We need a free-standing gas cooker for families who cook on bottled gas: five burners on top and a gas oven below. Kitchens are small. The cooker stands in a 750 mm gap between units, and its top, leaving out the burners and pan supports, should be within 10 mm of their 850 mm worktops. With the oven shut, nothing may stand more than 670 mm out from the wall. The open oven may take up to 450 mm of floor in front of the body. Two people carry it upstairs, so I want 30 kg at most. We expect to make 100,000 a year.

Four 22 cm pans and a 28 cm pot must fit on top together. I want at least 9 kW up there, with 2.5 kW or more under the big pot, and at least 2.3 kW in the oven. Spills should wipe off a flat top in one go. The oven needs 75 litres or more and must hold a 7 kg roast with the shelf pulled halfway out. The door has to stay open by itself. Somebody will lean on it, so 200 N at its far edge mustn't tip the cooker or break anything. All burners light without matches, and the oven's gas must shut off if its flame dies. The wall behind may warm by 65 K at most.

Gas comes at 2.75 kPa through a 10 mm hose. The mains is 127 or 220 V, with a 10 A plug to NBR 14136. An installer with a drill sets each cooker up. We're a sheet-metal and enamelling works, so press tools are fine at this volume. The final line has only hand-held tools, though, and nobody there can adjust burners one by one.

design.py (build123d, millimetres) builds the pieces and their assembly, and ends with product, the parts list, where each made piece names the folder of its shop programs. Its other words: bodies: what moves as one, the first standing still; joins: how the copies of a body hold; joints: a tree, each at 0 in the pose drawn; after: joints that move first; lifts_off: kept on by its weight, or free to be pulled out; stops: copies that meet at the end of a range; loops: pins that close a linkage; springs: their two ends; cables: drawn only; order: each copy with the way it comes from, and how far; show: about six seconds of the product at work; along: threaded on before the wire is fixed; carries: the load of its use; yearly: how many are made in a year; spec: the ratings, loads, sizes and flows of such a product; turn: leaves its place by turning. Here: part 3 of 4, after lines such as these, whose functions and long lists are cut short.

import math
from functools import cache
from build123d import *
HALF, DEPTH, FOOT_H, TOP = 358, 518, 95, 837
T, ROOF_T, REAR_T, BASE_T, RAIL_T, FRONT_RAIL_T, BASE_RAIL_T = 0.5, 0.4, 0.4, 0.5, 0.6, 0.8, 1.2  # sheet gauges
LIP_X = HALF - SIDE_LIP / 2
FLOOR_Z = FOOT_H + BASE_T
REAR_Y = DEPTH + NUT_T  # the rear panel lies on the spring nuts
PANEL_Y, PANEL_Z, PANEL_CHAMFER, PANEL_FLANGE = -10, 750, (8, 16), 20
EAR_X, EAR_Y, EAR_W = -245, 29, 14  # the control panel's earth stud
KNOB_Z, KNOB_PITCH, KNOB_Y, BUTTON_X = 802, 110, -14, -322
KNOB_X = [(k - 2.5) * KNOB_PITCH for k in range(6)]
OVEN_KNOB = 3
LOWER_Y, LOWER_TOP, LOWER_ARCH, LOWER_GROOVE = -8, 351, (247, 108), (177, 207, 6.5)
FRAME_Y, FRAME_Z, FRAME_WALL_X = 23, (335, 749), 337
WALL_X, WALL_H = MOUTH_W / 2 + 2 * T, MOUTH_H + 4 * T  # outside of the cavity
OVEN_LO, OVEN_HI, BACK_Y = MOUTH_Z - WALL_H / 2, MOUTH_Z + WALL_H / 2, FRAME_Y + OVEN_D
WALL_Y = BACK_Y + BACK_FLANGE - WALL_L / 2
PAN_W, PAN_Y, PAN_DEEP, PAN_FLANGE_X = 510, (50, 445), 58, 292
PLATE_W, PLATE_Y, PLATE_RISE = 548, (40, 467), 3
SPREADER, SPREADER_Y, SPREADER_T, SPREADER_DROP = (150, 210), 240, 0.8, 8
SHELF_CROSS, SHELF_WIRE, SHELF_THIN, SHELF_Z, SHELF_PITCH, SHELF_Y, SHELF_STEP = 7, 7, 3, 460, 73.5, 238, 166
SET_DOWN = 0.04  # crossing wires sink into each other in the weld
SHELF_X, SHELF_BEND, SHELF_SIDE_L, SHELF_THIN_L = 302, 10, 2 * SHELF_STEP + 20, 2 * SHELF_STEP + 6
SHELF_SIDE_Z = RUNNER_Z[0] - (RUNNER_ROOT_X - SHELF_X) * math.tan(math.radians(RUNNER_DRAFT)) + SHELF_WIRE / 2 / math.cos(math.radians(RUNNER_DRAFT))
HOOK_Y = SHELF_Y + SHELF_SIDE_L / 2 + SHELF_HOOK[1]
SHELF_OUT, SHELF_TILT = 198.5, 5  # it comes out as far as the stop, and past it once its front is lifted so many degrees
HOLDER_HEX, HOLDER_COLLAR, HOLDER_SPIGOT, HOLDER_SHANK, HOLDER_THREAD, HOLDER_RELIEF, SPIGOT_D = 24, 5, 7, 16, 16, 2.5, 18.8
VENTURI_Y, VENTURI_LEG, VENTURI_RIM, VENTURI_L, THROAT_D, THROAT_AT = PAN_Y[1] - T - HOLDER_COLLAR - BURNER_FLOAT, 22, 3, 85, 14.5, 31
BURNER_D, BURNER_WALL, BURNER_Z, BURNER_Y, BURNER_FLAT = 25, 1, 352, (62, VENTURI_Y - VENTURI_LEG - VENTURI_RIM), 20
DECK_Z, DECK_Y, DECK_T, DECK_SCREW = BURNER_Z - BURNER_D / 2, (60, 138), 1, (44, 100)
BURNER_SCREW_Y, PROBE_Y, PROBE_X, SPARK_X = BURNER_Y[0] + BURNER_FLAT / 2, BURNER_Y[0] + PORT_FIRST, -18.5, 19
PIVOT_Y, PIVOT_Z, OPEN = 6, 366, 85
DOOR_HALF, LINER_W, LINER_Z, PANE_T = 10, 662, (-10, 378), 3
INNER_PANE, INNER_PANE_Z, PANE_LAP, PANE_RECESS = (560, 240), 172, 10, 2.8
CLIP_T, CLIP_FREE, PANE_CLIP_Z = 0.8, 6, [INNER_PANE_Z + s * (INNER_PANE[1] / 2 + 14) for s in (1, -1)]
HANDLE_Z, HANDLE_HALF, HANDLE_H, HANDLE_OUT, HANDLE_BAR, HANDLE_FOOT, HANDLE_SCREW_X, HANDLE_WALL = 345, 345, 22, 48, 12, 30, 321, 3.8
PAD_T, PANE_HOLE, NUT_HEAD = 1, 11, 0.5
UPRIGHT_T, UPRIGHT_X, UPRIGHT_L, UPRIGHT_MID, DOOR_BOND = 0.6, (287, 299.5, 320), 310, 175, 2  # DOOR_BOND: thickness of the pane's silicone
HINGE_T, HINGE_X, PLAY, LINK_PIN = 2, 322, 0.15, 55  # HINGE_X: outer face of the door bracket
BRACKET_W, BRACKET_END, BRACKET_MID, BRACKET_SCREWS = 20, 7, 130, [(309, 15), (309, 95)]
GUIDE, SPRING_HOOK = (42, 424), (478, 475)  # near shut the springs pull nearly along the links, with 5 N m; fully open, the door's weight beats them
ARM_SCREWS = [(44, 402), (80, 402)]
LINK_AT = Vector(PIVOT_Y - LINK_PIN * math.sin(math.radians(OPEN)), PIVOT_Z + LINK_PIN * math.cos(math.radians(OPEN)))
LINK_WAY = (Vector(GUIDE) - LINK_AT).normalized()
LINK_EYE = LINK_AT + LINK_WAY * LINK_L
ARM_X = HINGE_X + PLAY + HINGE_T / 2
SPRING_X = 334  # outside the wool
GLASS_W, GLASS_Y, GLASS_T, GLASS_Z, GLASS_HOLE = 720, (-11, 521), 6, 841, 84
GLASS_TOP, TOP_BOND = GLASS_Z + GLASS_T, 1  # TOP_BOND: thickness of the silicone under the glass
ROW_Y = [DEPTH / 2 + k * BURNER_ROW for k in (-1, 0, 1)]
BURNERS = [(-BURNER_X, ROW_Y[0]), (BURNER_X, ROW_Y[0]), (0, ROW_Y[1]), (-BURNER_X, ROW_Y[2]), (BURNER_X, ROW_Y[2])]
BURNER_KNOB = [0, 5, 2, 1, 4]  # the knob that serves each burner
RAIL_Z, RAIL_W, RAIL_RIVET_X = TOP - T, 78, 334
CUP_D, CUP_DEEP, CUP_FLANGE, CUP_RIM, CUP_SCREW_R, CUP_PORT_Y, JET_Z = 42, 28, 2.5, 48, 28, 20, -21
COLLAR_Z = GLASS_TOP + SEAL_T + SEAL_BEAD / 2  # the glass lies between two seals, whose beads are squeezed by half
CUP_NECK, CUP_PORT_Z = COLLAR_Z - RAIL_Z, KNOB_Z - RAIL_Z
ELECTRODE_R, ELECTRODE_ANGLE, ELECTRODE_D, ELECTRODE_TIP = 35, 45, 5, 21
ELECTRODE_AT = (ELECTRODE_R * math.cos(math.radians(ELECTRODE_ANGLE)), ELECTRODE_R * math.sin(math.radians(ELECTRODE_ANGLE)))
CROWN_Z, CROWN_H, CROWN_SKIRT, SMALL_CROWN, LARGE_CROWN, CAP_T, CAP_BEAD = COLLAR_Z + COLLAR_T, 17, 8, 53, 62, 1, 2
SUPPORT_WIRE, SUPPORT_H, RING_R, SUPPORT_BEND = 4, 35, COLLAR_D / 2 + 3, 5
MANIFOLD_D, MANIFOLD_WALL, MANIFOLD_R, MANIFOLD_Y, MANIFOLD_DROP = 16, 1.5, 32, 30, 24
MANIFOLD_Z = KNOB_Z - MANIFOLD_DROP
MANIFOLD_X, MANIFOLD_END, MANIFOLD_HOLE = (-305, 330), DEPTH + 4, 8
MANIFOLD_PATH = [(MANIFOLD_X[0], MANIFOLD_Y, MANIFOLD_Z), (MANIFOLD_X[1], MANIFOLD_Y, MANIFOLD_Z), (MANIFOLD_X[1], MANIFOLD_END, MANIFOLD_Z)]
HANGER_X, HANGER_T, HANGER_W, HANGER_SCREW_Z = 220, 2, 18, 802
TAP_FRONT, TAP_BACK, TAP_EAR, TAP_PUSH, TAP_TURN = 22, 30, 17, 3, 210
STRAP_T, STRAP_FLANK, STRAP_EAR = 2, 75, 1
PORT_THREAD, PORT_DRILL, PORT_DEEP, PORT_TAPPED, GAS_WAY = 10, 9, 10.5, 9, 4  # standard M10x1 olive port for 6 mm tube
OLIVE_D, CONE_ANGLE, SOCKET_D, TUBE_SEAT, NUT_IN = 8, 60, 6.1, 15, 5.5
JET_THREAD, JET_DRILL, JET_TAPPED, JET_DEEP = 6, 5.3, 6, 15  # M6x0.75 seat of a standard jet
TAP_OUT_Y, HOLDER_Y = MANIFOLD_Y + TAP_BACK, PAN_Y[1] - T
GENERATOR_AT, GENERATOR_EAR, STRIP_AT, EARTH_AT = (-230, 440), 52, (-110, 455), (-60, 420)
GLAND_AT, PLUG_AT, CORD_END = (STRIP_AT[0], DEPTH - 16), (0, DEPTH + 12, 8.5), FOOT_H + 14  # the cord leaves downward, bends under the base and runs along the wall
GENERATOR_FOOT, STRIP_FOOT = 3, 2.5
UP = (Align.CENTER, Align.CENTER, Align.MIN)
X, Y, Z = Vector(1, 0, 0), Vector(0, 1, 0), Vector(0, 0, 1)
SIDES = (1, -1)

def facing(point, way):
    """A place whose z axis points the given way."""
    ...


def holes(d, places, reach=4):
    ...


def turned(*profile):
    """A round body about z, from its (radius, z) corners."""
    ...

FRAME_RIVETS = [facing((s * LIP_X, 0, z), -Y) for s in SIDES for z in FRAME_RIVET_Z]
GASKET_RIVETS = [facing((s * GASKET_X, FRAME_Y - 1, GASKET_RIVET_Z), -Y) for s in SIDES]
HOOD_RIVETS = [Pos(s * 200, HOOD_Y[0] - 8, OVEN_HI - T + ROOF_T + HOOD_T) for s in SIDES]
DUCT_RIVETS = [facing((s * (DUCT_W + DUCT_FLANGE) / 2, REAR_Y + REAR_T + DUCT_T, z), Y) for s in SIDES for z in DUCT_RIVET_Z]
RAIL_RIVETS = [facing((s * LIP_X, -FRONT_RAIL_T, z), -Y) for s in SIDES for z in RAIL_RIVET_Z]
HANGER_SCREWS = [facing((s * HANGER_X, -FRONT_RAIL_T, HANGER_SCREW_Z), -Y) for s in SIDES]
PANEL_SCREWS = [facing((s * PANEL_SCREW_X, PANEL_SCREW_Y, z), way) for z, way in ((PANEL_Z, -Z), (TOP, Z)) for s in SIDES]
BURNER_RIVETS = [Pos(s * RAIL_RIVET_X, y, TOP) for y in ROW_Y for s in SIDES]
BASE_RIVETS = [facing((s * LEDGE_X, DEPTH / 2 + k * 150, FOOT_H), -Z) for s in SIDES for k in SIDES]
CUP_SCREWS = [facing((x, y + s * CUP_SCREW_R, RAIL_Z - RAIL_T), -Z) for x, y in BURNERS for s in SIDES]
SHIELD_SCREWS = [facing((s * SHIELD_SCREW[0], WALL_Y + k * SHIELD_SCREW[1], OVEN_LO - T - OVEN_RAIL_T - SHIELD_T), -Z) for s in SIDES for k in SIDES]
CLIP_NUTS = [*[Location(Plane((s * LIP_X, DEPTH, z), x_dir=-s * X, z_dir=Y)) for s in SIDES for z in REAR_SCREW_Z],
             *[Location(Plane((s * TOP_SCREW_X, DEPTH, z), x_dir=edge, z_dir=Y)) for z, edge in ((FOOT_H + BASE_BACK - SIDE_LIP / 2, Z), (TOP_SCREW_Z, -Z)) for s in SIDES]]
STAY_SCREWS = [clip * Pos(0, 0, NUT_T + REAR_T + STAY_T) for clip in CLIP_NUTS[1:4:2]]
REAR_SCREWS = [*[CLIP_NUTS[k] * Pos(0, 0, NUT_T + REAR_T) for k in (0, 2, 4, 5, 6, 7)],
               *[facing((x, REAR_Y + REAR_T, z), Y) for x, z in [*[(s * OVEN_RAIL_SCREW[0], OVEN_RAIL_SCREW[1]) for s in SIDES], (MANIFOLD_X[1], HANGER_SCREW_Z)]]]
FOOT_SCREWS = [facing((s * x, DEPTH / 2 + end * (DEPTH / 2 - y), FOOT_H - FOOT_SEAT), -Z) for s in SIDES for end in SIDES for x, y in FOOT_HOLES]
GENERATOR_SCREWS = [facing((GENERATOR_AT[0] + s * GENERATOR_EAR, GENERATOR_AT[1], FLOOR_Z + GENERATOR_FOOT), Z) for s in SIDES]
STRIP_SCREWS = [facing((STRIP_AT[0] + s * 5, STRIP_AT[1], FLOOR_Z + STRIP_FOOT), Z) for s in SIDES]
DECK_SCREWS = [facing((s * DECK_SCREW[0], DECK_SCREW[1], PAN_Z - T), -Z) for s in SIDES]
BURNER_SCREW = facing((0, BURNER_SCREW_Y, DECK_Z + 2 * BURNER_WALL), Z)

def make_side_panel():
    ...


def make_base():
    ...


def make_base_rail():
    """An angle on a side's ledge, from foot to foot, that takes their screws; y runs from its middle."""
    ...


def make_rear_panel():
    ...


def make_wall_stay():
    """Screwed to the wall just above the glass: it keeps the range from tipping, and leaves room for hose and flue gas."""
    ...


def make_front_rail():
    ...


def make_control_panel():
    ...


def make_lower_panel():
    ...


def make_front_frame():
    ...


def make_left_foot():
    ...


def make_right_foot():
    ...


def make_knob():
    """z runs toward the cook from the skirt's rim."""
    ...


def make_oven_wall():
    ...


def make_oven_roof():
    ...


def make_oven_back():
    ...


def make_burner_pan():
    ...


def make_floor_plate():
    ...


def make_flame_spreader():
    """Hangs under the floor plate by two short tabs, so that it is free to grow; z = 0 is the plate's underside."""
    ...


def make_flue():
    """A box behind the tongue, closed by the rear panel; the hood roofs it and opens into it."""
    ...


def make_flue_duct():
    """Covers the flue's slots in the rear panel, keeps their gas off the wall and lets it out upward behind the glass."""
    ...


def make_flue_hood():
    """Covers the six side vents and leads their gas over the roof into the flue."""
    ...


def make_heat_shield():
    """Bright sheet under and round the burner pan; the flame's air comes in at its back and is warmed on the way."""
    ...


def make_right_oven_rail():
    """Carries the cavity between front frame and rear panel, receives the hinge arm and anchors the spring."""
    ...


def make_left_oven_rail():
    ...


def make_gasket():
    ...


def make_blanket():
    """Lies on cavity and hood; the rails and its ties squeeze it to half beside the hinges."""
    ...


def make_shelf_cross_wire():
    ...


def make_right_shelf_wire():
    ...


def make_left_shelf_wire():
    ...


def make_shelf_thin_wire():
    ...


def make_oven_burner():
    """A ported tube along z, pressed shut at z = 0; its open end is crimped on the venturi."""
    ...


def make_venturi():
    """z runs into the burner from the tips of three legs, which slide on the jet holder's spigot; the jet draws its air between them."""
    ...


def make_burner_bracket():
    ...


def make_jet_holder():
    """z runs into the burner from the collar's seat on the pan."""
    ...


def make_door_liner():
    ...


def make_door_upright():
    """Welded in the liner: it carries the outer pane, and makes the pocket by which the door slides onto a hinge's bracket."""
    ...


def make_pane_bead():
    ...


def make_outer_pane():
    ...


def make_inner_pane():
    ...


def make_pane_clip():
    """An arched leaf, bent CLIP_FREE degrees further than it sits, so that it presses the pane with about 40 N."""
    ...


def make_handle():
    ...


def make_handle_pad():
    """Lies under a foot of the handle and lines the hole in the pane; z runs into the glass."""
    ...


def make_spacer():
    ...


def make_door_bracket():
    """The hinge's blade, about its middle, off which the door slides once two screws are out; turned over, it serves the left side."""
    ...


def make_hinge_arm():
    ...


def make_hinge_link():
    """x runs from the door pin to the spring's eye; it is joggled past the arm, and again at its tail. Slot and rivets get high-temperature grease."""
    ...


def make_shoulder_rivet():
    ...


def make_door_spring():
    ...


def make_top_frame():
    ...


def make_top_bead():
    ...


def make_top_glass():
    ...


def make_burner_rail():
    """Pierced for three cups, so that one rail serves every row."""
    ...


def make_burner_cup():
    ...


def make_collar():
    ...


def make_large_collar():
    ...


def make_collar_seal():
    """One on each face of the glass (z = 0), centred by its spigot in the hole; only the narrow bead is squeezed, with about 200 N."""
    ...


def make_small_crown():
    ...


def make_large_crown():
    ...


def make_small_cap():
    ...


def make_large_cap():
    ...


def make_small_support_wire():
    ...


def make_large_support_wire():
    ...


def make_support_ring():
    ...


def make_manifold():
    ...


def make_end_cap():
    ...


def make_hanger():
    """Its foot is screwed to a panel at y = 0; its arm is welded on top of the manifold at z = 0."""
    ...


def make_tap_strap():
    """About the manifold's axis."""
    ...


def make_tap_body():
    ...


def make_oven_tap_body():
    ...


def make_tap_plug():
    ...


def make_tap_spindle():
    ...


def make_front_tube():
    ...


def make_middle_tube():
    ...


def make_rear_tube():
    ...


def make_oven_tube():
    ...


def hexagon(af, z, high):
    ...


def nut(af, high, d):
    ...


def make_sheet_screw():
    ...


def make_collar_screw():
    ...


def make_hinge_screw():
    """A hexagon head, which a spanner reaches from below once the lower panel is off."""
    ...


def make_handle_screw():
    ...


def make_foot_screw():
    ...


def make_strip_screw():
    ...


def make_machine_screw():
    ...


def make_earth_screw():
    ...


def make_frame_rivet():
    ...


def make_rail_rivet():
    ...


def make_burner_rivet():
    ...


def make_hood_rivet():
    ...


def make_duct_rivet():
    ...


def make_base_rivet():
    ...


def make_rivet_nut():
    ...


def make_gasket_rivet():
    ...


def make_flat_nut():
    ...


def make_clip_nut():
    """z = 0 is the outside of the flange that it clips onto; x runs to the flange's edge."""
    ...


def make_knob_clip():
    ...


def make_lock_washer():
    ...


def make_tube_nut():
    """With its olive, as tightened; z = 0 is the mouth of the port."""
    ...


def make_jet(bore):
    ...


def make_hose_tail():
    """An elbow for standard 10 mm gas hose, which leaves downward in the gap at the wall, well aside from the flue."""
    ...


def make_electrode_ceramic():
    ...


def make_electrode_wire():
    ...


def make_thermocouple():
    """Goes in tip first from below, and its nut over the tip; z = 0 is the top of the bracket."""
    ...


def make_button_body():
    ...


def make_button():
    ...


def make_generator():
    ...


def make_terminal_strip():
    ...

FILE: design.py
def make_earth_tag():
    with BuildPart() as tag:
        with BuildSketch():
            Circle(4)
            Rectangle(8, 3, align=(Align.MIN, Align.CENTER))
        extrude(amount=0.75)
        with Locations(facing((7, 0, 2), X)):
            Cylinder(2, 10, align=UP)
        holes(4.3, [(0, 0)])
    return tag.part


def make_gland():
    with BuildPart() as gland:
        add(turned((0, -8), (6, -8), (6, 5.5), (8.4, 5.5), (8.4, 16), (6, 22), (0, 22)))
        add(hexagon(15, 0, 3.5))
        holes(6.5, [(0, 0)], 25)
    return gland.part


def make_mains_plug():
    """Three round pins to NBR 14136."""
    with BuildPart() as plug:
        with BuildSketch(Plane.XZ):
            Polygon((-17.5, 0), (-11, -8.5), (11, -8.5), (17.5, 0), (11, 8.5), (-11, 8.5), align=None)
        extrude(amount=-36)
        with Locations(*[facing((x, 36, z), Y) for x, z in ((-9.5, 0), (0, 3), (9.5, 0))]):
            Cylinder(2, 19, align=UP)
    return plug.part


# ---- Places
FRONT, PAN = Location(Plane.XZ), Pos(0, 0, OVEN_LO) * Rot(0, 180, 0)
DOOR = Pos(0, PIVOT_Y, PIVOT_Z) * Rot(OPEN, 0, 0)
LINER = DOOR * Location(Plane((0, 0, 0), x_dir=-X, z_dir=Y))
PANE = LINER * Pos(0, INNER_PANE_Z, DOOR_HALF + T - PANE_RECESS)
HOLDER = facing((0, HOLDER_Y, BURNER_Z), -Y)

JET_SEAT = HOLDER * Pos(0, 0, HOLDER_COLLAR + HOLDER_SPIGOT)
BUTTON = facing((BUTTON_X, PANEL_Y, KNOB_Z), -Y)
GLAND = facing((*GLAND_AT, FOOT_H), -Z)
EARTHS = [Pos(*EARTH_AT, FLOOR_Z) * Rot(0, 0, 180), Location(Plane((EAR_X, EAR_Y, TOP - T), x_dir=Y, z_dir=-Z))]
TAPS = [Pos(x, MANIFOLD_Y, KNOB_Z) for x in KNOB_X]
CUPS = [Pos(x, y, RAIL_Z) for x, y in BURNERS]
SMALL = [0, 1, 3, 4]
ELECTRODES = [cup * Pos(*ELECTRODE_AT, CUP_FLANGE) * Rot(0, 0, ELECTRODE_ANGLE + 90 * (k not in SMALL)) for k, cup in enumerate(CUPS)] + [Pos(SPARK_X, PROBE_Y, DECK_Z)]
FEEDS = [Pos(KNOB_X[k], 0, KNOB_Z) for k in BURNER_KNOB + [OVEN_KNOB]]
PORTS_AT = [*[facing((x, y + CUP_PORT_Y, KNOB_Z), Y) for x, y in BURNERS], facing((0, HOLDER_Y + HOLDER_SHANK, BURNER_Z), Y)]
PANE_NUTS = [LINER * Pos(0, z, DOOR_HALF + T) * Rot(0, 0, turn) for z, turn in zip(PANE_CLIP_Z, (0, 180))]
UPRIGHTS = [DOOR * Pos(0, 0, UPRIGHT_MID) * Rot(0, turn, 0) for turn in (0, 180)]

SHEET_SCREWS = {"hanger": HANGER_SCREWS, "panel": PANEL_SCREWS, "cup": CUP_SCREWS, "rear": REAR_SCREWS, "stay": STAY_SCREWS, "shield": SHIELD_SCREWS,
                "generator": GENERATOR_SCREWS, "deck": DECK_SCREWS, "burner": [BURNER_SCREW],
                "bracket": [LINER * Pos(-s * x, z, DOOR_HALF + T) for s in SIDES for x, z in BRACKET_SCREWS]}


def at(places, piece):
    return [place * piece for place in places]


def on_burners(z, which=range(5), turns=(0,)):
    return [Pos(*BURNERS[k], z) * Rot(0, 0, turn) for k in which for turn in turns]


if __name__ == "__main__":
    link_way, spring_way = (0, LINK_WAY.X, LINK_WAY.Y), (0, SPRING_HOOK[0] - LINK_EYE.X, SPRING_HOOK[1] - LINK_EYE.Y)
    assembly = Compound(children=[
        *at([Location(Plane((s * HALF, DEPTH / 2, 0), x_dir=s * Y, z_dir=s * X)) for s in SIDES], make_side_panel()),  # Side panel
        Location() * make_base(),  # Base-1
        *at([Pos(0, DEPTH / 2) * Rot(0, 0, turn) for turn in (0, 180)], make_base_rail()),  # Base rail
        Location() * make_rear_panel(),  # Rear panel-1
        *at([Pos(s * LIP_X, REAR_Y + REAR_T) for s in SIDES], make_wall_stay()),  # Wall stay
        Location() * make_front_rail(),  # Front rail-1
        FRONT * make_control_panel(),  # Control panel-1
        FRONT * make_lower_panel(),  # Lower panel-1
        FRONT * make_front_frame(),  # Front frame-1

        *at([Pos(-HALF, LOWER_Y), Pos(HALF, DEPTH - LOWER_Y) * Rot(0, 0, 180)], make_left_foot()),  # Left foot
        *at([Pos(HALF, LOWER_Y), Pos(-HALF, DEPTH - LOWER_Y) * Rot(0, 0, 180)], make_right_foot()),  # Right foot
        *at([Location(Plane((s * WALL_X, WALL_Y, 0), x_dir=s * Y, z_dir=s * X)) for s in SIDES], make_oven_wall()),  # Oven wall
        Pos(0, 0, OVEN_HI) * make_oven_roof(),  # Oven roof-1
        Pos(0, BACK_Y) * FRONT * make_oven_back(),  # Oven back-1
        PAN * make_burner_pan(),  # Burner pan-1
        Pos(0, sum(PLATE_Y) / 2, OVEN_LO + T) * make_floor_plate(),  # Floor plate-1
        Pos(0, SPREADER_Y, OVEN_LO + T + PLATE_RISE) * make_flame_spreader(),  # Flame spreader-1
        Location() * make_flue(),  # Flue-1
        Location() * make_flue_hood(),  # Flue hood-1
        Location() * make_flue_duct(),  # Flue duct-1
        Location() * make_heat_shield(),  # Heat shield-1
        Location() * make_right_oven_rail(),  # Right oven rail-1
        Location() * make_left_oven_rail(),  # Left oven rail-1
        Pos(0, FRAME_Y) * FRONT * make_gasket(),  # Gasket-1
        Location() * make_blanket(),  # Blanket-1
        *at([Pos(0, SHELF_Y + k * SHELF_STEP, SHELF_Z) for k in (-1, 0, 1)], make_shelf_cross_wire()),  # Shelf cross wire
        Pos(SHELF_X, SHELF_Y, SHELF_SIDE_Z) * make_right_shelf_wire(),  # Right shelf wire-1
        Pos(-SHELF_X, SHELF_Y, SHELF_SIDE_Z) * make_left_shelf_wire(),  # Left shelf wire-1
        *at([facing(((k - 3.5) * SHELF_PITCH, SHELF_Y, SHELF_Z + (SHELF_CROSS + SHELF_THIN) / 2 - SET_DOWN), Y) for k in range(8)], make_shelf_thin_wire()),  # Shelf thin wire
        Pos(0, BURNER_Y[0], BURNER_Z) * Rot(-90, 0, 0) * make_oven_burner(),  # Oven burner-1
        facing((0, VENTURI_Y, BURNER_Z), -Y) * make_venturi(),  # Venturi-1
        Location() * make_burner_bracket(),  # Burner bracket-1
        HOLDER * make_jet_holder(),  # Jet holder-1
        facing((0, PAN_Y[1], BURNER_Z), Y) * nut(24, 8, HOLDER_THREAD),  # Holder nut-1
        JET_SEAT * make_jet(0.82),  # Oven jet-1
        Pos(PROBE_X, PROBE_Y, DECK_Z) * make_thermocouple(),  # Thermocouple-1
        Pos(PROBE_X, PROBE_Y, DECK_Z) * nut(10, 3, 6),  # Thermocouple nut-1
        LINER * make_door_liner(),  # Door liner-1
        *at(UPRIGHTS, make_door_upright()),  # Door upright
        *at(UPRIGHTS, make_pane_bead()),  # Pane bead
        DOOR * make_outer_pane(),  # Outer pane-1
        PANE * make_inner_pane(),  # Inner pane-1
        *at(PANE_NUTS, make_rivet_nut()),  # Rivet nut
        *at([p * Pos(0, 0, NUT_HEAD) for p in PANE_NUTS], make_pane_clip()),  # Pane clip
        *at([p * Pos(0, 0, NUT_HEAD + CLIP_T) for p in PANE_NUTS], make_machine_screw()),  # Clip screw
        DOOR * Pos(0, -DOOR_HALF - PANE_T - PAD_T, HANDLE_Z) * Rot(0, 0, 180) * make_handle(),  # Handle-1
        *at([LINER * Pos(0, HANDLE_Z, -DOOR_HALF - PANE_T) * Rot(0, 0, turn) * Pos(HANDLE_SCREW_X, 0) for turn in (0, 180)], make_handle_pad()),  # Handle pad
        *at([LINER * Pos(s * HANDLE_SCREW_X, HANDLE_Z, -DOOR_HALF) for s in SIDES], make_spacer()),  # Spacer
        *at([LINER * Pos(s * HANDLE_SCREW_X, HANDLE_Z, DOOR_HALF + T) for s in SIDES], make_handle_screw()),  # Handle screw
        *at([DOOR * Pos(0, 0, BRACKET_MID) * Rot(0, turn, 0) for turn in (0, 180)], make_door_bracket()),  # Door bracket
        *at([Pos(s * ARM_X, 0) for s in SIDES], make_hinge_arm()),  # Hinge arm
        *at([Location(Plane((s * ARM_X, LINK_AT.X, LINK_AT.Y), x_dir=link_way, z_dir=s * X)) for s in SIDES], make_hinge_link()),  # Hinge link
        *at([facing((s * x, y, z), s * X) for s in SIDES for x, y, z in ((HINGE_X, PIVOT_Y, PIVOT_Z), (HINGE_X, LINK_AT.X, LINK_AT.Y), (ARM_X + HINGE_T / 2, *GUIDE))], make_shoulder_rivet()),  # Shoulder rivet
        *at([facing((s * (ARM_X + HINGE_T / 2), *p), s * X) for s in SIDES for p in ARM_SCREWS], make_hinge_screw()),  # Hinge screw
        *at([Location(Plane((s * SPRING_X, LINK_EYE.X, LINK_EYE.Y), x_dir=s * X, z_dir=spring_way)) for s in SIDES], make_door_spring()),  # Door spring
        Pos(0, 0, GLASS_Z - TOP_BOND) * make_top_frame(),  # Top frame-1
        Pos(0, 0, GLASS_Z) * make_top_bead(),  # Top bead-1
        Pos(0, 0, GLASS_Z) * make_top_glass(),  # Top glass-1
        *at([Pos(0, y, RAIL_Z) for y in ROW_Y], make_burner_rail()),  # Burner rail
        *at(CUPS, make_burner_cup()),  # Burner cup
        *at(on_burners(RAIL_Z + JET_Z, (0, 4)), make_jet(0.72)),  # Medium jet
        *at(on_burners(RAIL_Z + JET_Z, (1, 3)), make_jet(0.65)),  # Small jet
        *at(on_burners(RAIL_Z + JET_Z, (2,)), make_jet(0.85)),  # Large jet
        *at(ELECTRODES, make_electrode_ceramic()),  # Electrode ceramic
        *at(ELECTRODES, make_electrode_wire()),  # Electrode wire
        *at(on_burners(GLASS_TOP) + [p * Rot(180, 0, 0) for p in on_burners(GLASS_Z)], make_collar_seal()),  # Collar seal
        *at(on_burners(COLLAR_Z, SMALL), make_collar()),  # Collar
        *at(on_burners(COLLAR_Z, (2,)), make_large_collar()),  # Large collar
        *at([p * Pos(CUP_SCREW_R, 0) for p in on_burners(CROWN_Z, turns=(0, 180))], make_collar_screw()),  # Collar screw
        *at(on_burners(CROWN_Z, SMALL), make_small_crown()),  # Small crown
        *at(on_burners(CROWN_Z, (2,)), make_large_crown()),  # Large crown
        *at(on_burners(CROWN_Z + CROWN_H, SMALL), make_small_cap()),  # Small cap
        *at(on_burners(CROWN_Z + CROWN_H, (2,)), make_large_cap()),  # Large cap
        *at(on_burners(GLASS_TOP + SUPPORT_WIRE / 2), make_support_ring()),  # Support ring
        *at(on_burners(GLASS_TOP, SMALL, (0, 180)), make_small_support_wire()),  # Small support wire
        *at(on_burners(GLASS_TOP, (2,), (0, 180)), make_large_support_wire()),  # Large support wire
        Location() * make_manifold(),  # Manifold-1
        *at([*[Pos(s * HANGER_X, 0, MANIFOLD_Z + MANIFOLD_D / 2) for s in SIDES], Pos(MANIFOLD_X[1], REAR_Y, MANIFOLD_Z + MANIFOLD_D / 2) * Rot(0, 0, 180)], make_hanger()),  # Hanger
        facing(MANIFOLD_PATH[0], -X) * make_end_cap(),  # End cap-1
        Location(Plane(MANIFOLD_PATH[2], x_dir=-Z, z_dir=Y)) * make_hose_tail(),  # Hose tail-1
        *at(TAPS[:OVEN_KNOB] + TAPS[OVEN_KNOB + 1:], make_tap_body()),  # Tap body
        *at(TAPS[:OVEN_KNOB] + TAPS[OVEN_KNOB + 1:], make_tap_plug()),  # Tap plug
        *at(TAPS[:OVEN_KNOB] + TAPS[OVEN_KNOB + 1:], make_tap_spindle()),  # Tap spindle
        TAPS[OVEN_KNOB] * make_oven_tap_body(),  # Oven tap body-1
        TAPS[OVEN_KNOB] * make_tap_plug(),  # Oven tap plug-1
        TAPS[OVEN_KNOB] * make_tap_spindle(),  # Oven tap spindle-1
        *at([Pos(x, MANIFOLD_Y, MANIFOLD_Z) for x in KNOB_X], make_tap_strap()),  # Tap strap
        *at([facing((x, MANIFOLD_Y + s * TAP_EAR, MANIFOLD_Z - STRAP_EAR - STRAP_T), -Z) for x in KNOB_X for s in SIDES], make_machine_screw()),  # Tap screw
        *at([Pos(x, KNOB_Y, KNOB_Z) * FRONT for x in KNOB_X], make_knob()),  # Knob
        *at([Pos(x, KNOB_Y, KNOB_Z) * FRONT for x in KNOB_X], make_knob_clip()),  # Knob clip
        *at([FEEDS[0], FEEDS[1] * Rot(0, 180, 0)], make_front_tube()),  # Front tube
        FEEDS[2] * make_middle_tube(),  # Middle tube-1
        *at([FEEDS[3], FEEDS[4] * Rot(0, 180, 0)], make_rear_tube()),  # Rear tube
        FEEDS[5] * make_oven_tube(),  # Oven tube-1
        *at([p for feed, port in zip(FEEDS, PORTS_AT) for p in (feed * facing((0, TAP_OUT_Y, 0), Y), port)], make_tube_nut()),  # Tube nut
        BUTTON * make_button_body(),  # Button body-1
        BUTTON * make_button(),  # Button-1
        BUTTON * Pos(0, 0, -T - 3) * nut(18, 3, 16),  # Button nut-1
        Pos(*GENERATOR_AT, FLOOR_Z) * make_generator(),  # Spark generator-1
        Pos(*STRIP_AT, FLOOR_Z) * make_terminal_strip(),  # Terminal strip-1
        *at(STRIP_SCREWS, make_strip_screw()),  # Strip screw
        *at([p * Pos(0, 0, -STRIP_FOOT - BASE_T - 1.6) for p in STRIP_SCREWS], nut(4, 1.6, 2)),  # Strip nut
        *at(EARTHS, make_earth_tag()),  # Earth tag
        *at([p * facing((0, 0, -T), -Z) for p in EARTHS], make_earth_screw()),  # Earth screw
        *at([p * Pos(0, 0, 0.75) for p in EARTHS], make_lock_washer()),  # Earth washer
        *at([p * Pos(0, 0, 0.75 + 0.9) for p in EARTHS], nut(7, 3.2, 4)),  # Earth nut
        GLAND * make_gland(),  # Cord gland-1
        GLAND * Pos(0, 0, -BASE_T - 6) * nut(18, 6, 12),  # Gland nut-1

        Pos(PLUG_AT) * Rot(0, 0, -90) * make_mains_plug(),  # Mains plug-1
        *at(FRAME_RIVETS, make_frame_rivet()),  # Frame rivet
        *at(RAIL_RIVETS, make_rail_rivet()),  # Rail rivet
        *at(BURNER_RIVETS, make_burner_rivet()),  # Burner rivet
        *at(BASE_RIVETS, make_base_rivet()),  # Base rivet
        *at(HOOD_RIVETS, make_hood_rivet()),  # Hood rivet
        *at(DUCT_RIVETS, make_duct_rivet()),  # Duct rivet
        *at(FOOT_SCREWS, make_foot_screw()),  # Foot screw
        *at(CLIP_NUTS, make_clip_nut()),  # Clip nut
        *at([p * Pos(0, 0, -GENERATOR_FOOT - BASE_T) for p in GENERATOR_SCREWS], make_flat_nut()),  # Flat nut
        *at(GASKET_RIVETS, make_gasket_rivet()),  # Gasket rivet

        *at([p for places in SHEET_SCREWS.values() for p in places], make_sheet_screw()),  # Sheet screw
    ])


def named(piece, *numbers):
    return [f"{piece}-{n}" for n in numbers]


def every(piece, count):
    return named(piece, *range(1, count + 1))


def screws(job):
    jobs = [name for name, places in SHEET_SCREWS.items() for place in places]
    return named("Sheet screw", *[n for n, name in enumerate(jobs, 1) if name == job])


def put(copies, way=None, travel=40, path=None):
    step = {"put": [copies] if isinstance(copies, str) else copies}
    return step | ({"path": path} if path else {"from": way, "travel": travel} if way else {})


def group(name, *steps):
    return {"group": name, "steps": list(steps)}


def made(name, material, finish, **more):
    return {name: {"folder": name.lower().replace(" ", "_"), "material": material, "finish": finish, **more}}


def bought(name, sold_as, material=None, finish=None, *threads, **more):
    return {name: {"bought": sold_as} | {k: v for k, v in (("material", material), ("finish", finish), ("threads", list(threads))) if v} | more}


def thread(male, d, pitch, start, end):
    start, end = [p if isinstance(p, tuple) else (0, 0, p) for p in (start, end)]
    return {"male": male, "d": d, "pitch": pitch, "from": start, "to": end}


def cable(d, finish, *points):
    points = [Vector(p) for p in points]
    ways = [(points[min(k + 1, len(points) - 1)] - p).normalized() + (p - points[max(k - 1, 0)]).normalized() if 0 < k < len(points) - 1 else
            points[1] - p if k == 0 else p - points[-2] for k, p in enumerate(points)]
    return {"d": d, "finish": finish, "through": [["body", p, way.normalized()] for p, way in zip(points, ways)]}


def spark_lead(k):
    """From an outlet of the generator, up behind the blanket, to an electrode's terminal."""
    x, y, end = GENERATOR_AT[0] - 40 + 12 * k, GENERATOR_AT[1], (ELECTRODES[k] * Pos(0, 0, -26)).position
    up_the_back = [(x, 509, 320), (x, 509, 340), (x, 509, 690), (x, 509, 728), (x, 470, 750 + 4 * k)] if k < 5 else []
    return cable(2.5, "white rubber", (x, y, FLOOR_Z + 38), (x, y, FLOOR_Z + 70), *up_the_back, end + (0, 45, -45), end - (0, 0, 15), end)


def panel_lead(finish, start, x, end):
    """Silicone-insulated, up behind the blanket and over it to the control panel."""
    return cable(2.2, finish, *start, (x, 500, 200), (x, 509, 320), (x, 509, 340), (x, 509, 690), (x, 509, 728), (x, 470, 748), (x, 200, 750), end + (0, 50, -40), end + (0, 20, -4), end)


STEEL, S355, GALVANISED, BLACK, ENAMEL = "steel DC01", "structural steel S355", "galvanised steel DX51D", "#262626 paint", "#1b1b1b paint"
TAP, OVEN_TAP = "saddle gas tap with seal for 16 tube, M10x1 outlet, spindle 6, 3 kW", "saddle gas tap with seal for 16 tube, flame failure, M10x1 outlet, spindle 6, 3 kW"
PUSH_BUTTON, ELECTRODE = "panel push button 16 mm, momentary, raised, 250 V 3 A", "spark electrode with spring clip, ceramic 5 x 33"
TAP_THREADS = [thread(False, PORT_THREAD, 1, (0, TAP_BACK, 0), (0, TAP_BACK - PORT_TAPPED, 0)),
               *[thread(False, 4, 0.7, (0, s * TAP_EAR, 2 - MANIFOLD_DROP), (0, s * TAP_EAR, 9 - MANIFOLD_DROP)) for s in SIDES]]
TAP_NAMES = ["Tap {}-1", "Tap {}-2", "Tap {}-3", "Oven tap {}-1", "Tap {}-4", "Tap {}-5"]
TUBES = ["Front tube-1", "Front tube-2", "Middle tube-1", "Rear tube-1", "Rear tube-2", "Oven tube-1"]
JETS = ["Medium jet-1", "Small jet-1", "Large jet-1", "Small jet-2", "Medium jet-2", "Oven jet-1"]
CROWNS, CAPS = [[f"Small {p}-1", f"Small {p}-2", f"Large {p}-1", f"Small {p}-3", f"Small {p}-4"] for p in ("crown", "cap")]
COLLARS = ["Collar-1", "Collar-2", "Large collar-1", "Collar-3", "Collar-4"]
CAVITY = every("Oven wall", 2) + ["Oven roof-1", "Oven back-1"]
SUPPORTS = [named(f"{size} support wire", n, n + 1) for size, n in (("Small", 1), ("Small", 3), ("Large", 1), ("Small", 5), ("Small", 7))]
SHELF = every("Shelf cross wire", 3) + ["Right shelf wire-1", "Left shelf wire-1"] + every("Shelf thin wire", 8)
HANDS = [(1, "right", X), (2, "left", -X)]
DOOR_IN, DOOR_UP = [(DOOR * Pos(way)).position - DOOR.position for way in (Y, Z)]
LINK_OUT = Vector(0, -LINK_WAY.X, -LINK_WAY.Y)
OUT_OF_OVEN = [(0, 0, 95), (0, -520, 0)]


def rail_steps(row, burners):
    """The cups are screwed to their rail before the tubes are tightened and tested."""
    cups = [step for k in burners for step in (put(f"Burner cup-{k + 1}", Z, 60), put(screws("cup")[2 * k:2 * k + 2], -Z, 60), put(JETS[k], Z, 50),
                                               put([f"Electrode ceramic-{k + 1}", f"Electrode wire-{k + 1}"], Z, 50))]
    return [group(f"row {row}", put(f"Burner rail-{row}"), *cups), put(f"@row {row}", Y, 460), put(named("Burner rivet", 2 * row - 1, 2 * row), Z, 15),
            *[step for k in burners for step in tube_steps(k)]]


def tube_steps(k):
    nuts = named("Tube nut", 2 * k + 1, 2 * k + 2)
    return [group(f"feed {k + 1}", put(TUBES[k]), put(nuts, -Y, 30)), put(f"@feed {k + 1}", Y, 560)]


product = {
    "name": "Five-burner gas range with glass top",
    "yearly": 100000,
    "pieces": {name: entry for piece in [
        *[made(name, STEEL, BLACK) for name in ("Side panel", "Base", "Control panel", "Lower panel", "Top frame")],
        *[made(name, GALVANISED, "zinc steel") for name in ("Rear panel", "Front rail", "Burner rail", "Tap strap", "Base rail", "Heat shield", "Flue hood", "Flue duct", "Wall stay")],
        *[made(name, STEEL, ENAMEL) for name in ("Front frame", "Oven wall", "Oven roof", "Oven back", "Burner pan", "Floor plate", "Flue", "Right oven rail", "Left oven rail",
                                                 "Flame spreader", "Burner bracket", "Door liner", "Door upright", "Collar", "Large collar", "Small cap", "Large cap")],
        *[made(name, "mild steel S235", ENAMEL) for name in ("Small support wire", "Large support wire", "Support ring", "Oven burner")],
        made("Shelf thin wire", "mild steel S235", "chrome"),
        *[made(name, S355, "chrome") for name in ("Shelf cross wire", "Right shelf wire", "Left shelf wire")],
        made("End cap", STEEL, "zinc steel"),
        *[made(name, S355, "zinc steel") for name in ("Hinge arm", "Hinge link", "Hanger", "Door bracket")],
        *[made(name, "PP", "#242424 plastic") for name in ("Left foot", "Right foot")],
        made("Knob", "PA6-GF30", "#2a2a2a plastic"),
        made("Handle", "PBT-GF30", "#262626 plastic"),
        *[made(name, "silicone", "dark grey rubber") for name in ("Gasket", "Collar seal", "Handle pad")],
        *[made(name, "aluminium A380", "aluminium") for name in ("Small crown", "Large crown", "Venturi")],
        *[made(name, "aluminium 6061-T4", "aluminium") for name in ("Front tube", "Middle tube", "Rear tube", "Oven tube")],
        made("Burner cup", "aluminium A380", "aluminium", threads=[thread(False, JET_THREAD, 0.75, JET_Z, JET_Z - 6), thread(False, PORT_THREAD, 1, (0, CUP_PORT_Y, CUP_PORT_Z), (0, CUP_PORT_Y - PORT_TAPPED, CUP_PORT_Z))]),
        made("Pane clip", "stainless spring steel 301", "blackened steel", flexible=True),
        made("Manifold", "mild steel S235", "zinc steel"),
        made("Jet holder", "brass C360", "brass"),
        made("Shoulder rivet", "cold-heading steel C10C", "zinc steel", set=True),
        made("Door spring", "stainless steel 304", "stainless steel"),
        bought("Top glass", "toughened black glass 720 x 532 x 6 with five holes", "glass", "#101010 plastic"),
        bought("Outer pane", "toughened dark glass 712 x 373 x 3 with two holes", "glass", "#101010 plastic"),
        bought("Inner pane", "toughened glass 560 x 240 x 3", "glass", "clear"),
        bought("Blanket", "foil-faced glass wool blanket 20 thick", "glass wool", "aluminium", grams=400),
        bought("Spacer", "aluminium round spacer M4 x 20, plain, outside 8", "aluminium", "aluminium"),
        *[bought(name, f"high-temperature silicone adhesive, bead {size}", "silicone adhesive", "black rubber") for name, size in (("Pane bead", "14 x 2"), ("Top bead", "8 x 1"))],
        bought("Rivet nut", "blind rivet nut M4, reduced head, sheet 0.5-3, steel", "zinc steel", "blackened steel", thread(False, 4, 0.7, -5.5, -10)),
        bought("Hinge screw", "hexagon head tapping screw ISO 1479, 4.2 x 9.5", "steel", "zinc steel", thread(True, 4.2, -1.4, 0, -9.5)),
        *[bought(f"{size} jet", f"gas jet M6x0.75, {bore} mm", "brass", "brass", thread(True, JET_THREAD, 0.75, -4.5, 0)) for size, bore in (("Small", 0.65), ("Medium", 0.72), ("Large", 0.85), ("Oven", 0.82))],
        *[entry for name, unit in (("Tap", TAP), ("Oven tap", OVEN_TAP)) for entry in (
            bought(f"{name} body", unit, "aluminium", "aluminium", *TAP_THREADS), bought(f"{name} plug", unit, "brass", "brass"), bought(f"{name} spindle", unit, "steel", "zinc steel"))],
        bought("Tube nut", "tube nut M10x1 with olive, for 6 mm tube", "brass", "brass", thread(True, PORT_THREAD, 1, 8 - NUT_IN, -NUT_IN)),
        bought("Hose tail", "weld-on elbow hose nipple for 16 tube, gas hose 10 mm", "mild steel", "zinc steel"),
        bought("Knob clip", "barbed spring clip for knobs, D-spindle 6", "spring steel", "blackened steel"),
        bought("Electrode ceramic", ELECTRODE, "ceramic", "white glazed ceramic"),
        bought("Electrode wire", ELECTRODE, "heat-resisting steel", "stainless steel"),
        bought("Thermocouple", "flame failure thermocouple M6, 1200 lead", "stainless steel 304", "stainless steel", thread(True, 6, 1, -DECK_T, 7)),
        bought("Button body", PUSH_BUTTON, "pa6", "black plastic", thread(True, 16, 1, 0, -15)),
        bought("Button", PUSH_BUTTON, "pa6", "#2a2a2a plastic"),
        bought("Button nut", PUSH_BUTTON, "pa6", "black plastic", thread(False, 16, 1, 0, 3)),
        bought("Spark generator", "spark generator 127-220 V 3 W, six outlets, potted, fused", "PBT-GF30 V0", "black plastic", grams=110),
        bought("Terminal strip", "mains terminal block with three screw clamps, 250 V 10 A", "pa6", "white plastic"),
        bought("Earth tag", "uninsulated earth eyelet M4 for 0.75 mm2 wire", "copper, tinned", "tin"),
        bought("Earth washer", "spring lock washer M4, DIN 127 B, 4.1 x 7.6 x 0.9", "spring steel", "zinc steel"),
        bought("Mains plug", "mains plug NBR 14136, 10 A, with cord 3 x 0.75 mm2", "pvc", "black plastic"),
        *[bought(name, "steel blind rivet 3.2 x 6, dome, grip 0.5 to 3", "mild steel", "blackened steel", set=True) for name in ("Frame rivet", "Rail rivet", "Burner rivet", "Base rivet", "Hood rivet", "Duct rivet", "Gasket rivet")],
        *[bought(name, f"spring nut, {kind} for 3.5 tapping screw", "steel", "blackened steel", thread(False, 3.5, -0.45 * 3.5, -t, -t - 1.6))
          for name, kind, t in (("Clip nut", "U clip on 0.5 sheet", T), ("Flat nut", "flat", 0))],
        *[bought(name, size, finish="blackened steel") for name, size in (("Sheet screw", "TAPPING 3.5x9.5"), ("Collar screw", "TAPPING 3.5x9.5"), ("Handle screw", "TAPPING 4.2x38"), ("Clip screw", "ISO7045 M4x12"))],
        *[bought(name, size) for name, size in (("Foot screw", "TAPPING 4.2x13"), ("Strip screw", "ISO7045 M2x6"), ("Strip nut", "ISO4032 M2"), ("Tap screw", "ISO7045 M4x12"), ("Earth screw", "ISO7045 M4x8"),
                                                ("Earth nut", "ISO4032 M4"), ("Holder nut", "ISO4035 M16x1.5"), ("Thermocouple nut", "ISO4035 M6"), ("Gland nut", "ISO4035 M12x1.5"), ("Cord gland", "GLAND M12"))],
    ] for name, entry in piece.items()},
    "bodies": {
        "body": [],
        "door": ["Door liner-1", "Outer pane-1", "Inner pane-1", "Handle-1", *[c for p in ("Door upright", "Pane bead", "Rivet nut", "Pane clip", "Clip screw", "Spacer", "Handle pad", "Handle screw", "Door bracket") for c in every(p, 2)],
                 *named("Shoulder rivet", 1, 2, 4, 5), *screws("bracket")],
        **{f"{hand} link": [f"Hinge link-{n}"] for n, hand, way in HANDS},
        "shelf": SHELF,
        **{f"plug {n}": [tap.format("plug")] for n, tap in enumerate(TAP_NAMES, 1)},
        **{f"knob {n}": [tap.format("spindle"), f"Knob-{n}", f"Knob clip-{n}"] for n, tap in enumerate(TAP_NAMES, 1)},
        "button": ["Button-1"],
    },
    "joins": [
        *[[f"Oven wall-{n}", other, "weld"] for n in (1, 2) for other in ("Oven roof-1", "Oven back-1", "Burner pan-1", "Front frame-1")],  # spot welds
        *[[lid, end, "weld"] for lid in ("Oven roof-1", "Burner pan-1") for end in ("Front frame-1", "Oven back-1")],
        *[[other, f"{hand} oven rail-1", "weld"] for hand in ("Right", "Left") for other in ("Burner pan-1", "Front frame-1")],
        ["Flue-1", "Oven back-1", "weld"], ["Flame spreader-1", "Floor plate-1", "weld"],
        *[[upright, "Door liner-1", "weld"] for upright in every("Door upright", 2)],
        ["Venturi-1", "Oven burner-1", "crimp"], *[[nut, "Door liner-1", "crimp"] for nut in every("Rivet nut", 2)],
        *[[cross, other, "weld"] for cross in SHELF[:3] for other in SHELF[3:]],  # resistance welds
        *[[f"Support ring-{n}", wire, "weld"] for n, wires in enumerate(SUPPORTS, 1) for wire in wires],
        *[["Manifold-1", other, "weld"] for other in every("Hanger", 3) + ["End cap-1", "Hose tail-1"]],
        *[[f"Shoulder rivet-{3 * n - k}", f"{plate}-{n}", "stake"] for n in (1, 2) for k, plate in enumerate(("Hinge arm", "Door bracket", "Door bracket"))],
        *[["Top bead-1", other, "glue"] for other in ("Top glass-1", "Top frame-1")],
        *[[f"Pane bead-{n}", other, "glue"] for n in (1, 2) for other in ("Outer pane-1", f"Door upright-{n}")],
        ["Gasket-1", "Front frame-1", "snap"], ["Floor plate-1", "Burner pan-1", "rests"],
        ["Blanket-1", "Flue hood-1", "rests"],  # it is also tied on with wire
        *[[f"Knob clip-{n}", held, "clamp"] for n, tap in enumerate(TAP_NAMES, 1) for held in (f"Knob-{n}", tap.format("spindle"))],  # its barbs bite the hub, its leaf the flat
        *[[f"Tap strap-{n}", "Manifold-1", "clamp"] for n in range(1, 7)],
        *[[f"Tube nut-{2 * k + end}", tube, "crimp"] for k, tube in enumerate(TUBES) for end in (1, 2)],  # the nut swages its olive onto the tube
        *[[f"Electrode ceramic-{n}", seat, "clamp"] for n, seat in enumerate(every("Burner cup", 5) + ["Burner bracket-1"], 1)],  # by their own spring clips, which aren't drawn
        *[[clip, sheet, "clamp"] for n, sheet in enumerate(("Side panel-1", "Side panel-2", "Base-1", "Top frame-1"), 1) for clip in named("Clip nut", 2 * n - 1, 2 * n)],
        *[join for n in range(1, 6) for join in ([CROWNS[n - 1], COLLARS[n - 1], "rests"], [CAPS[n - 1], CROWNS[n - 1], "rests"], [f"Support ring-{n}", "Top glass-1", "rests"])],
    ],
    "joints": [
        {"name": "door", "type": "hinge", "on": "body", "moves": "door", "at": [0, PIVOT_Y, PIVOT_Z], "axis": -X, "range": [0, OPEN]},
        *[{"name": f"{hand} link", "type": "hinge", "on": "door", "moves": f"{hand} link", "at": way * ARM_X + (0, LINK_AT.X, LINK_AT.Y), "axis": X} for n, hand, way in HANDS],
        {"name": "shelf", "type": "slide", "on": "body", "moves": "shelf", "at": [0, SHELF_Y, SHELF_SIDE_Z], "axis": -Y, "range": [HOOK_Y + SHELF_WIRE / 2 - BACK_Y, SHELF_OUT], "lifts_off": True},
        *[joint for n, x in enumerate(KNOB_X, 1) for joint in (
            {"name": f"turn {n}", "type": "hinge", "on": "body", "moves": f"plug {n}", "at": [x, MANIFOLD_Y, KNOB_Z], "axis": -Y, "range": [0, TAP_TURN], "after": {f"push {n}": TAP_PUSH}},  # pushed only to leave off
            {"name": f"push {n}", "type": "slide", "on": f"plug {n}", "moves": f"knob {n}", "at": [x, MANIFOLD_Y, KNOB_Z], "axis": Y, "range": [0, TAP_PUSH]})],
        {"name": "spark", "type": "slide", "on": "body", "moves": "button", "at": BUTTON.position, "axis": Y, "range": [0, 2.5]},
    ],
    "loops": [{"between": [f"{hand} link", "body"], "type": "slot", "at": way * ARM_X + (0, *GUIDE), "axis": X, "along": [0, LINK_WAY.X, LINK_WAY.Y]} for n, hand, way in HANDS],
    "stops": [{"joint": "door", "at": 0, "between": ["Hinge link-1", "Shoulder rivet-3"]}, {"joint": "door", "at": OPEN, "between": ["Door liner-1", "Gasket-1"]},
              {"joint": "shelf", "at": SHELF_OUT, "between": ["Right shelf wire-1", "Oven wall-1"]}],
    "springs": [{"copy": f"Door spring-{n}", "from": [f"{hand} link", way * SPRING_X + (0, LINK_EYE.X, LINK_EYE.Y)], "to": ["body", way * SPRING_X + (0, *SPRING_HOOK)]} for n, hand, way in HANDS],
    "cables": [  # their ties and push-on terminals aren't drawn
        *[spark_lead(k) for k in range(6)],
        cable(6, "black rubber", PLUG_AT, Vector(PLUG_AT) - 30 * X, *[GLAND.position + step for step in ((30, 12, -78), (4, 2, -52), (0, 0, -22))], (*GLAND_AT, CORD_END)),
        *[cable(2.2, colour, (*GLAND_AT, CORD_END), (GLAND_AT[0] + pole / 3, GLAND_AT[1] - 10, CORD_END + 6), (STRIP_AT[0] + pole, STRIP_AT[1] + 27, CORD_END),
                (STRIP_AT[0] + pole, STRIP_AT[1] + 18, FLOOR_Z + 6), (STRIP_AT[0] + pole, STRIP_AT[1] + 9, FLOOR_Z + 4))
          for pole, colour in ((-10, "blue plastic"), (0, "brown plastic"), (10, "green plastic"))],
        cable(2.2, "blue plastic", (STRIP_AT[0] - 10, STRIP_AT[1] - 9, FLOOR_Z + 4), (STRIP_AT[0] - 10, STRIP_AT[1] - 20, FLOOR_Z + 6), (GENERATOR_AT[0] + 45, GENERATOR_AT[1] + 7, FLOOR_Z + 55), (GENERATOR_AT[0] + 38, GENERATOR_AT[1] + 7, FLOOR_Z + 36)),
        cable(2.2, "green plastic", (STRIP_AT[0] + 10, STRIP_AT[1] - 9, FLOOR_Z + 4), (STRIP_AT[0] + 10, STRIP_AT[1] - 22, FLOOR_Z + 4), (EARTH_AT[0] - 27, EARTH_AT[1], FLOOR_Z + 2), (EARTH_AT[0] - 17, EARTH_AT[1], FLOOR_Z + 2)),
        panel_lead("brown rubber", [(STRIP_AT[0], STRIP_AT[1] - 9, FLOOR_Z + 4), (STRIP_AT[0], STRIP_AT[1] - 25, FLOOR_Z + 12), (STRIP_AT[0] - 30, STRIP_AT[1] - 10, FLOOR_Z + 50)], -170, (BUTTON * Pos(4, 0, -33)).position),
        panel_lead("brown rubber", [(GENERATOR_AT[0] + 38, GENERATOR_AT[1] - 7, FLOOR_Z + 36), (GENERATOR_AT[0] + 38, GENERATOR_AT[1] - 7, FLOOR_Z + 65)], -180, (BUTTON * Pos(-4, 0, -33)).position),
        panel_lead("green rubber", [(STRIP_AT[0] + 10, STRIP_AT[1] - 9, FLOOR_Z + 4), (STRIP_AT[0] + 10, STRIP_AT[1] - 25, FLOOR_Z + 16), (STRIP_AT[0] - 20, STRIP_AT[1] - 10, FLOOR_Z + 55)], -160, (EARTHS[1] * Pos(17, 0, 2)).position),
        cable(2, "copper", (PROBE_X, PROBE_Y, DECK_Z - 20), (PROBE_X, PROBE_Y, 295), (300, 200, 290), (353, 200, 350), (353, 200, 380), (353, 200, 700), (352, 200, 730), (280, 190, 755), (115, 130, 770),
              (KNOB_X[OVEN_KNOB] + 10, 85, KNOB_Z + 14), (KNOB_X[OVEN_KNOB], MANIFOLD_Y + 24, KNOB_Z + 15)),
    ],
    "order": [
        put("Burner pan-1"), put(every("Oven wall", 2), Z), put("Oven back-1", Y), put("Oven roof-1", Z), put("Front frame-1", -Y),
        put(["Right oven rail-1", "Left oven rail-1"], -Z, 120), put("Flue-1", Y), put("Flue hood-1", Z, 60), put(every("Hood rivet", 2), Z, 15),
        group("jet holder", put("Jet holder-1"), put("Oven jet-1", -Y)), put("@jet holder", path=[(0, -25, 0), *OUT_OF_OVEN]), put("Holder nut-1", Y, 60),
        group("igniter", put("Burner bracket-1"), put("Thermocouple-1", -Z), put("Thermocouple nut-1", Z), put(["Electrode ceramic-6", "Electrode wire-6"], Z)),
        put("@igniter", path=OUT_OF_OVEN), put(screws("deck"), -Z),
        group("oven burner", put("Oven burner-1"), put("Venturi-1", Y, 70)), put("@oven burner", path=[(0, -11, 0), *OUT_OF_OVEN]), put(screws("burner"), path=OUT_OF_OVEN),
        group("floor", put("Floor plate-1"), put("Flame spreader-1", -Z)), put("@floor", path=[(0, 0, 2.8), (0, -30, 0), (0, 0, 8), (0, -490, 0)]),
        put("Gasket-1", -Y), put(every("Gasket rivet", 2), -Y), put("Heat shield-1", -Z, 90), put(screws("shield"), -Z),
        put("Blanket-1", Y, 500),
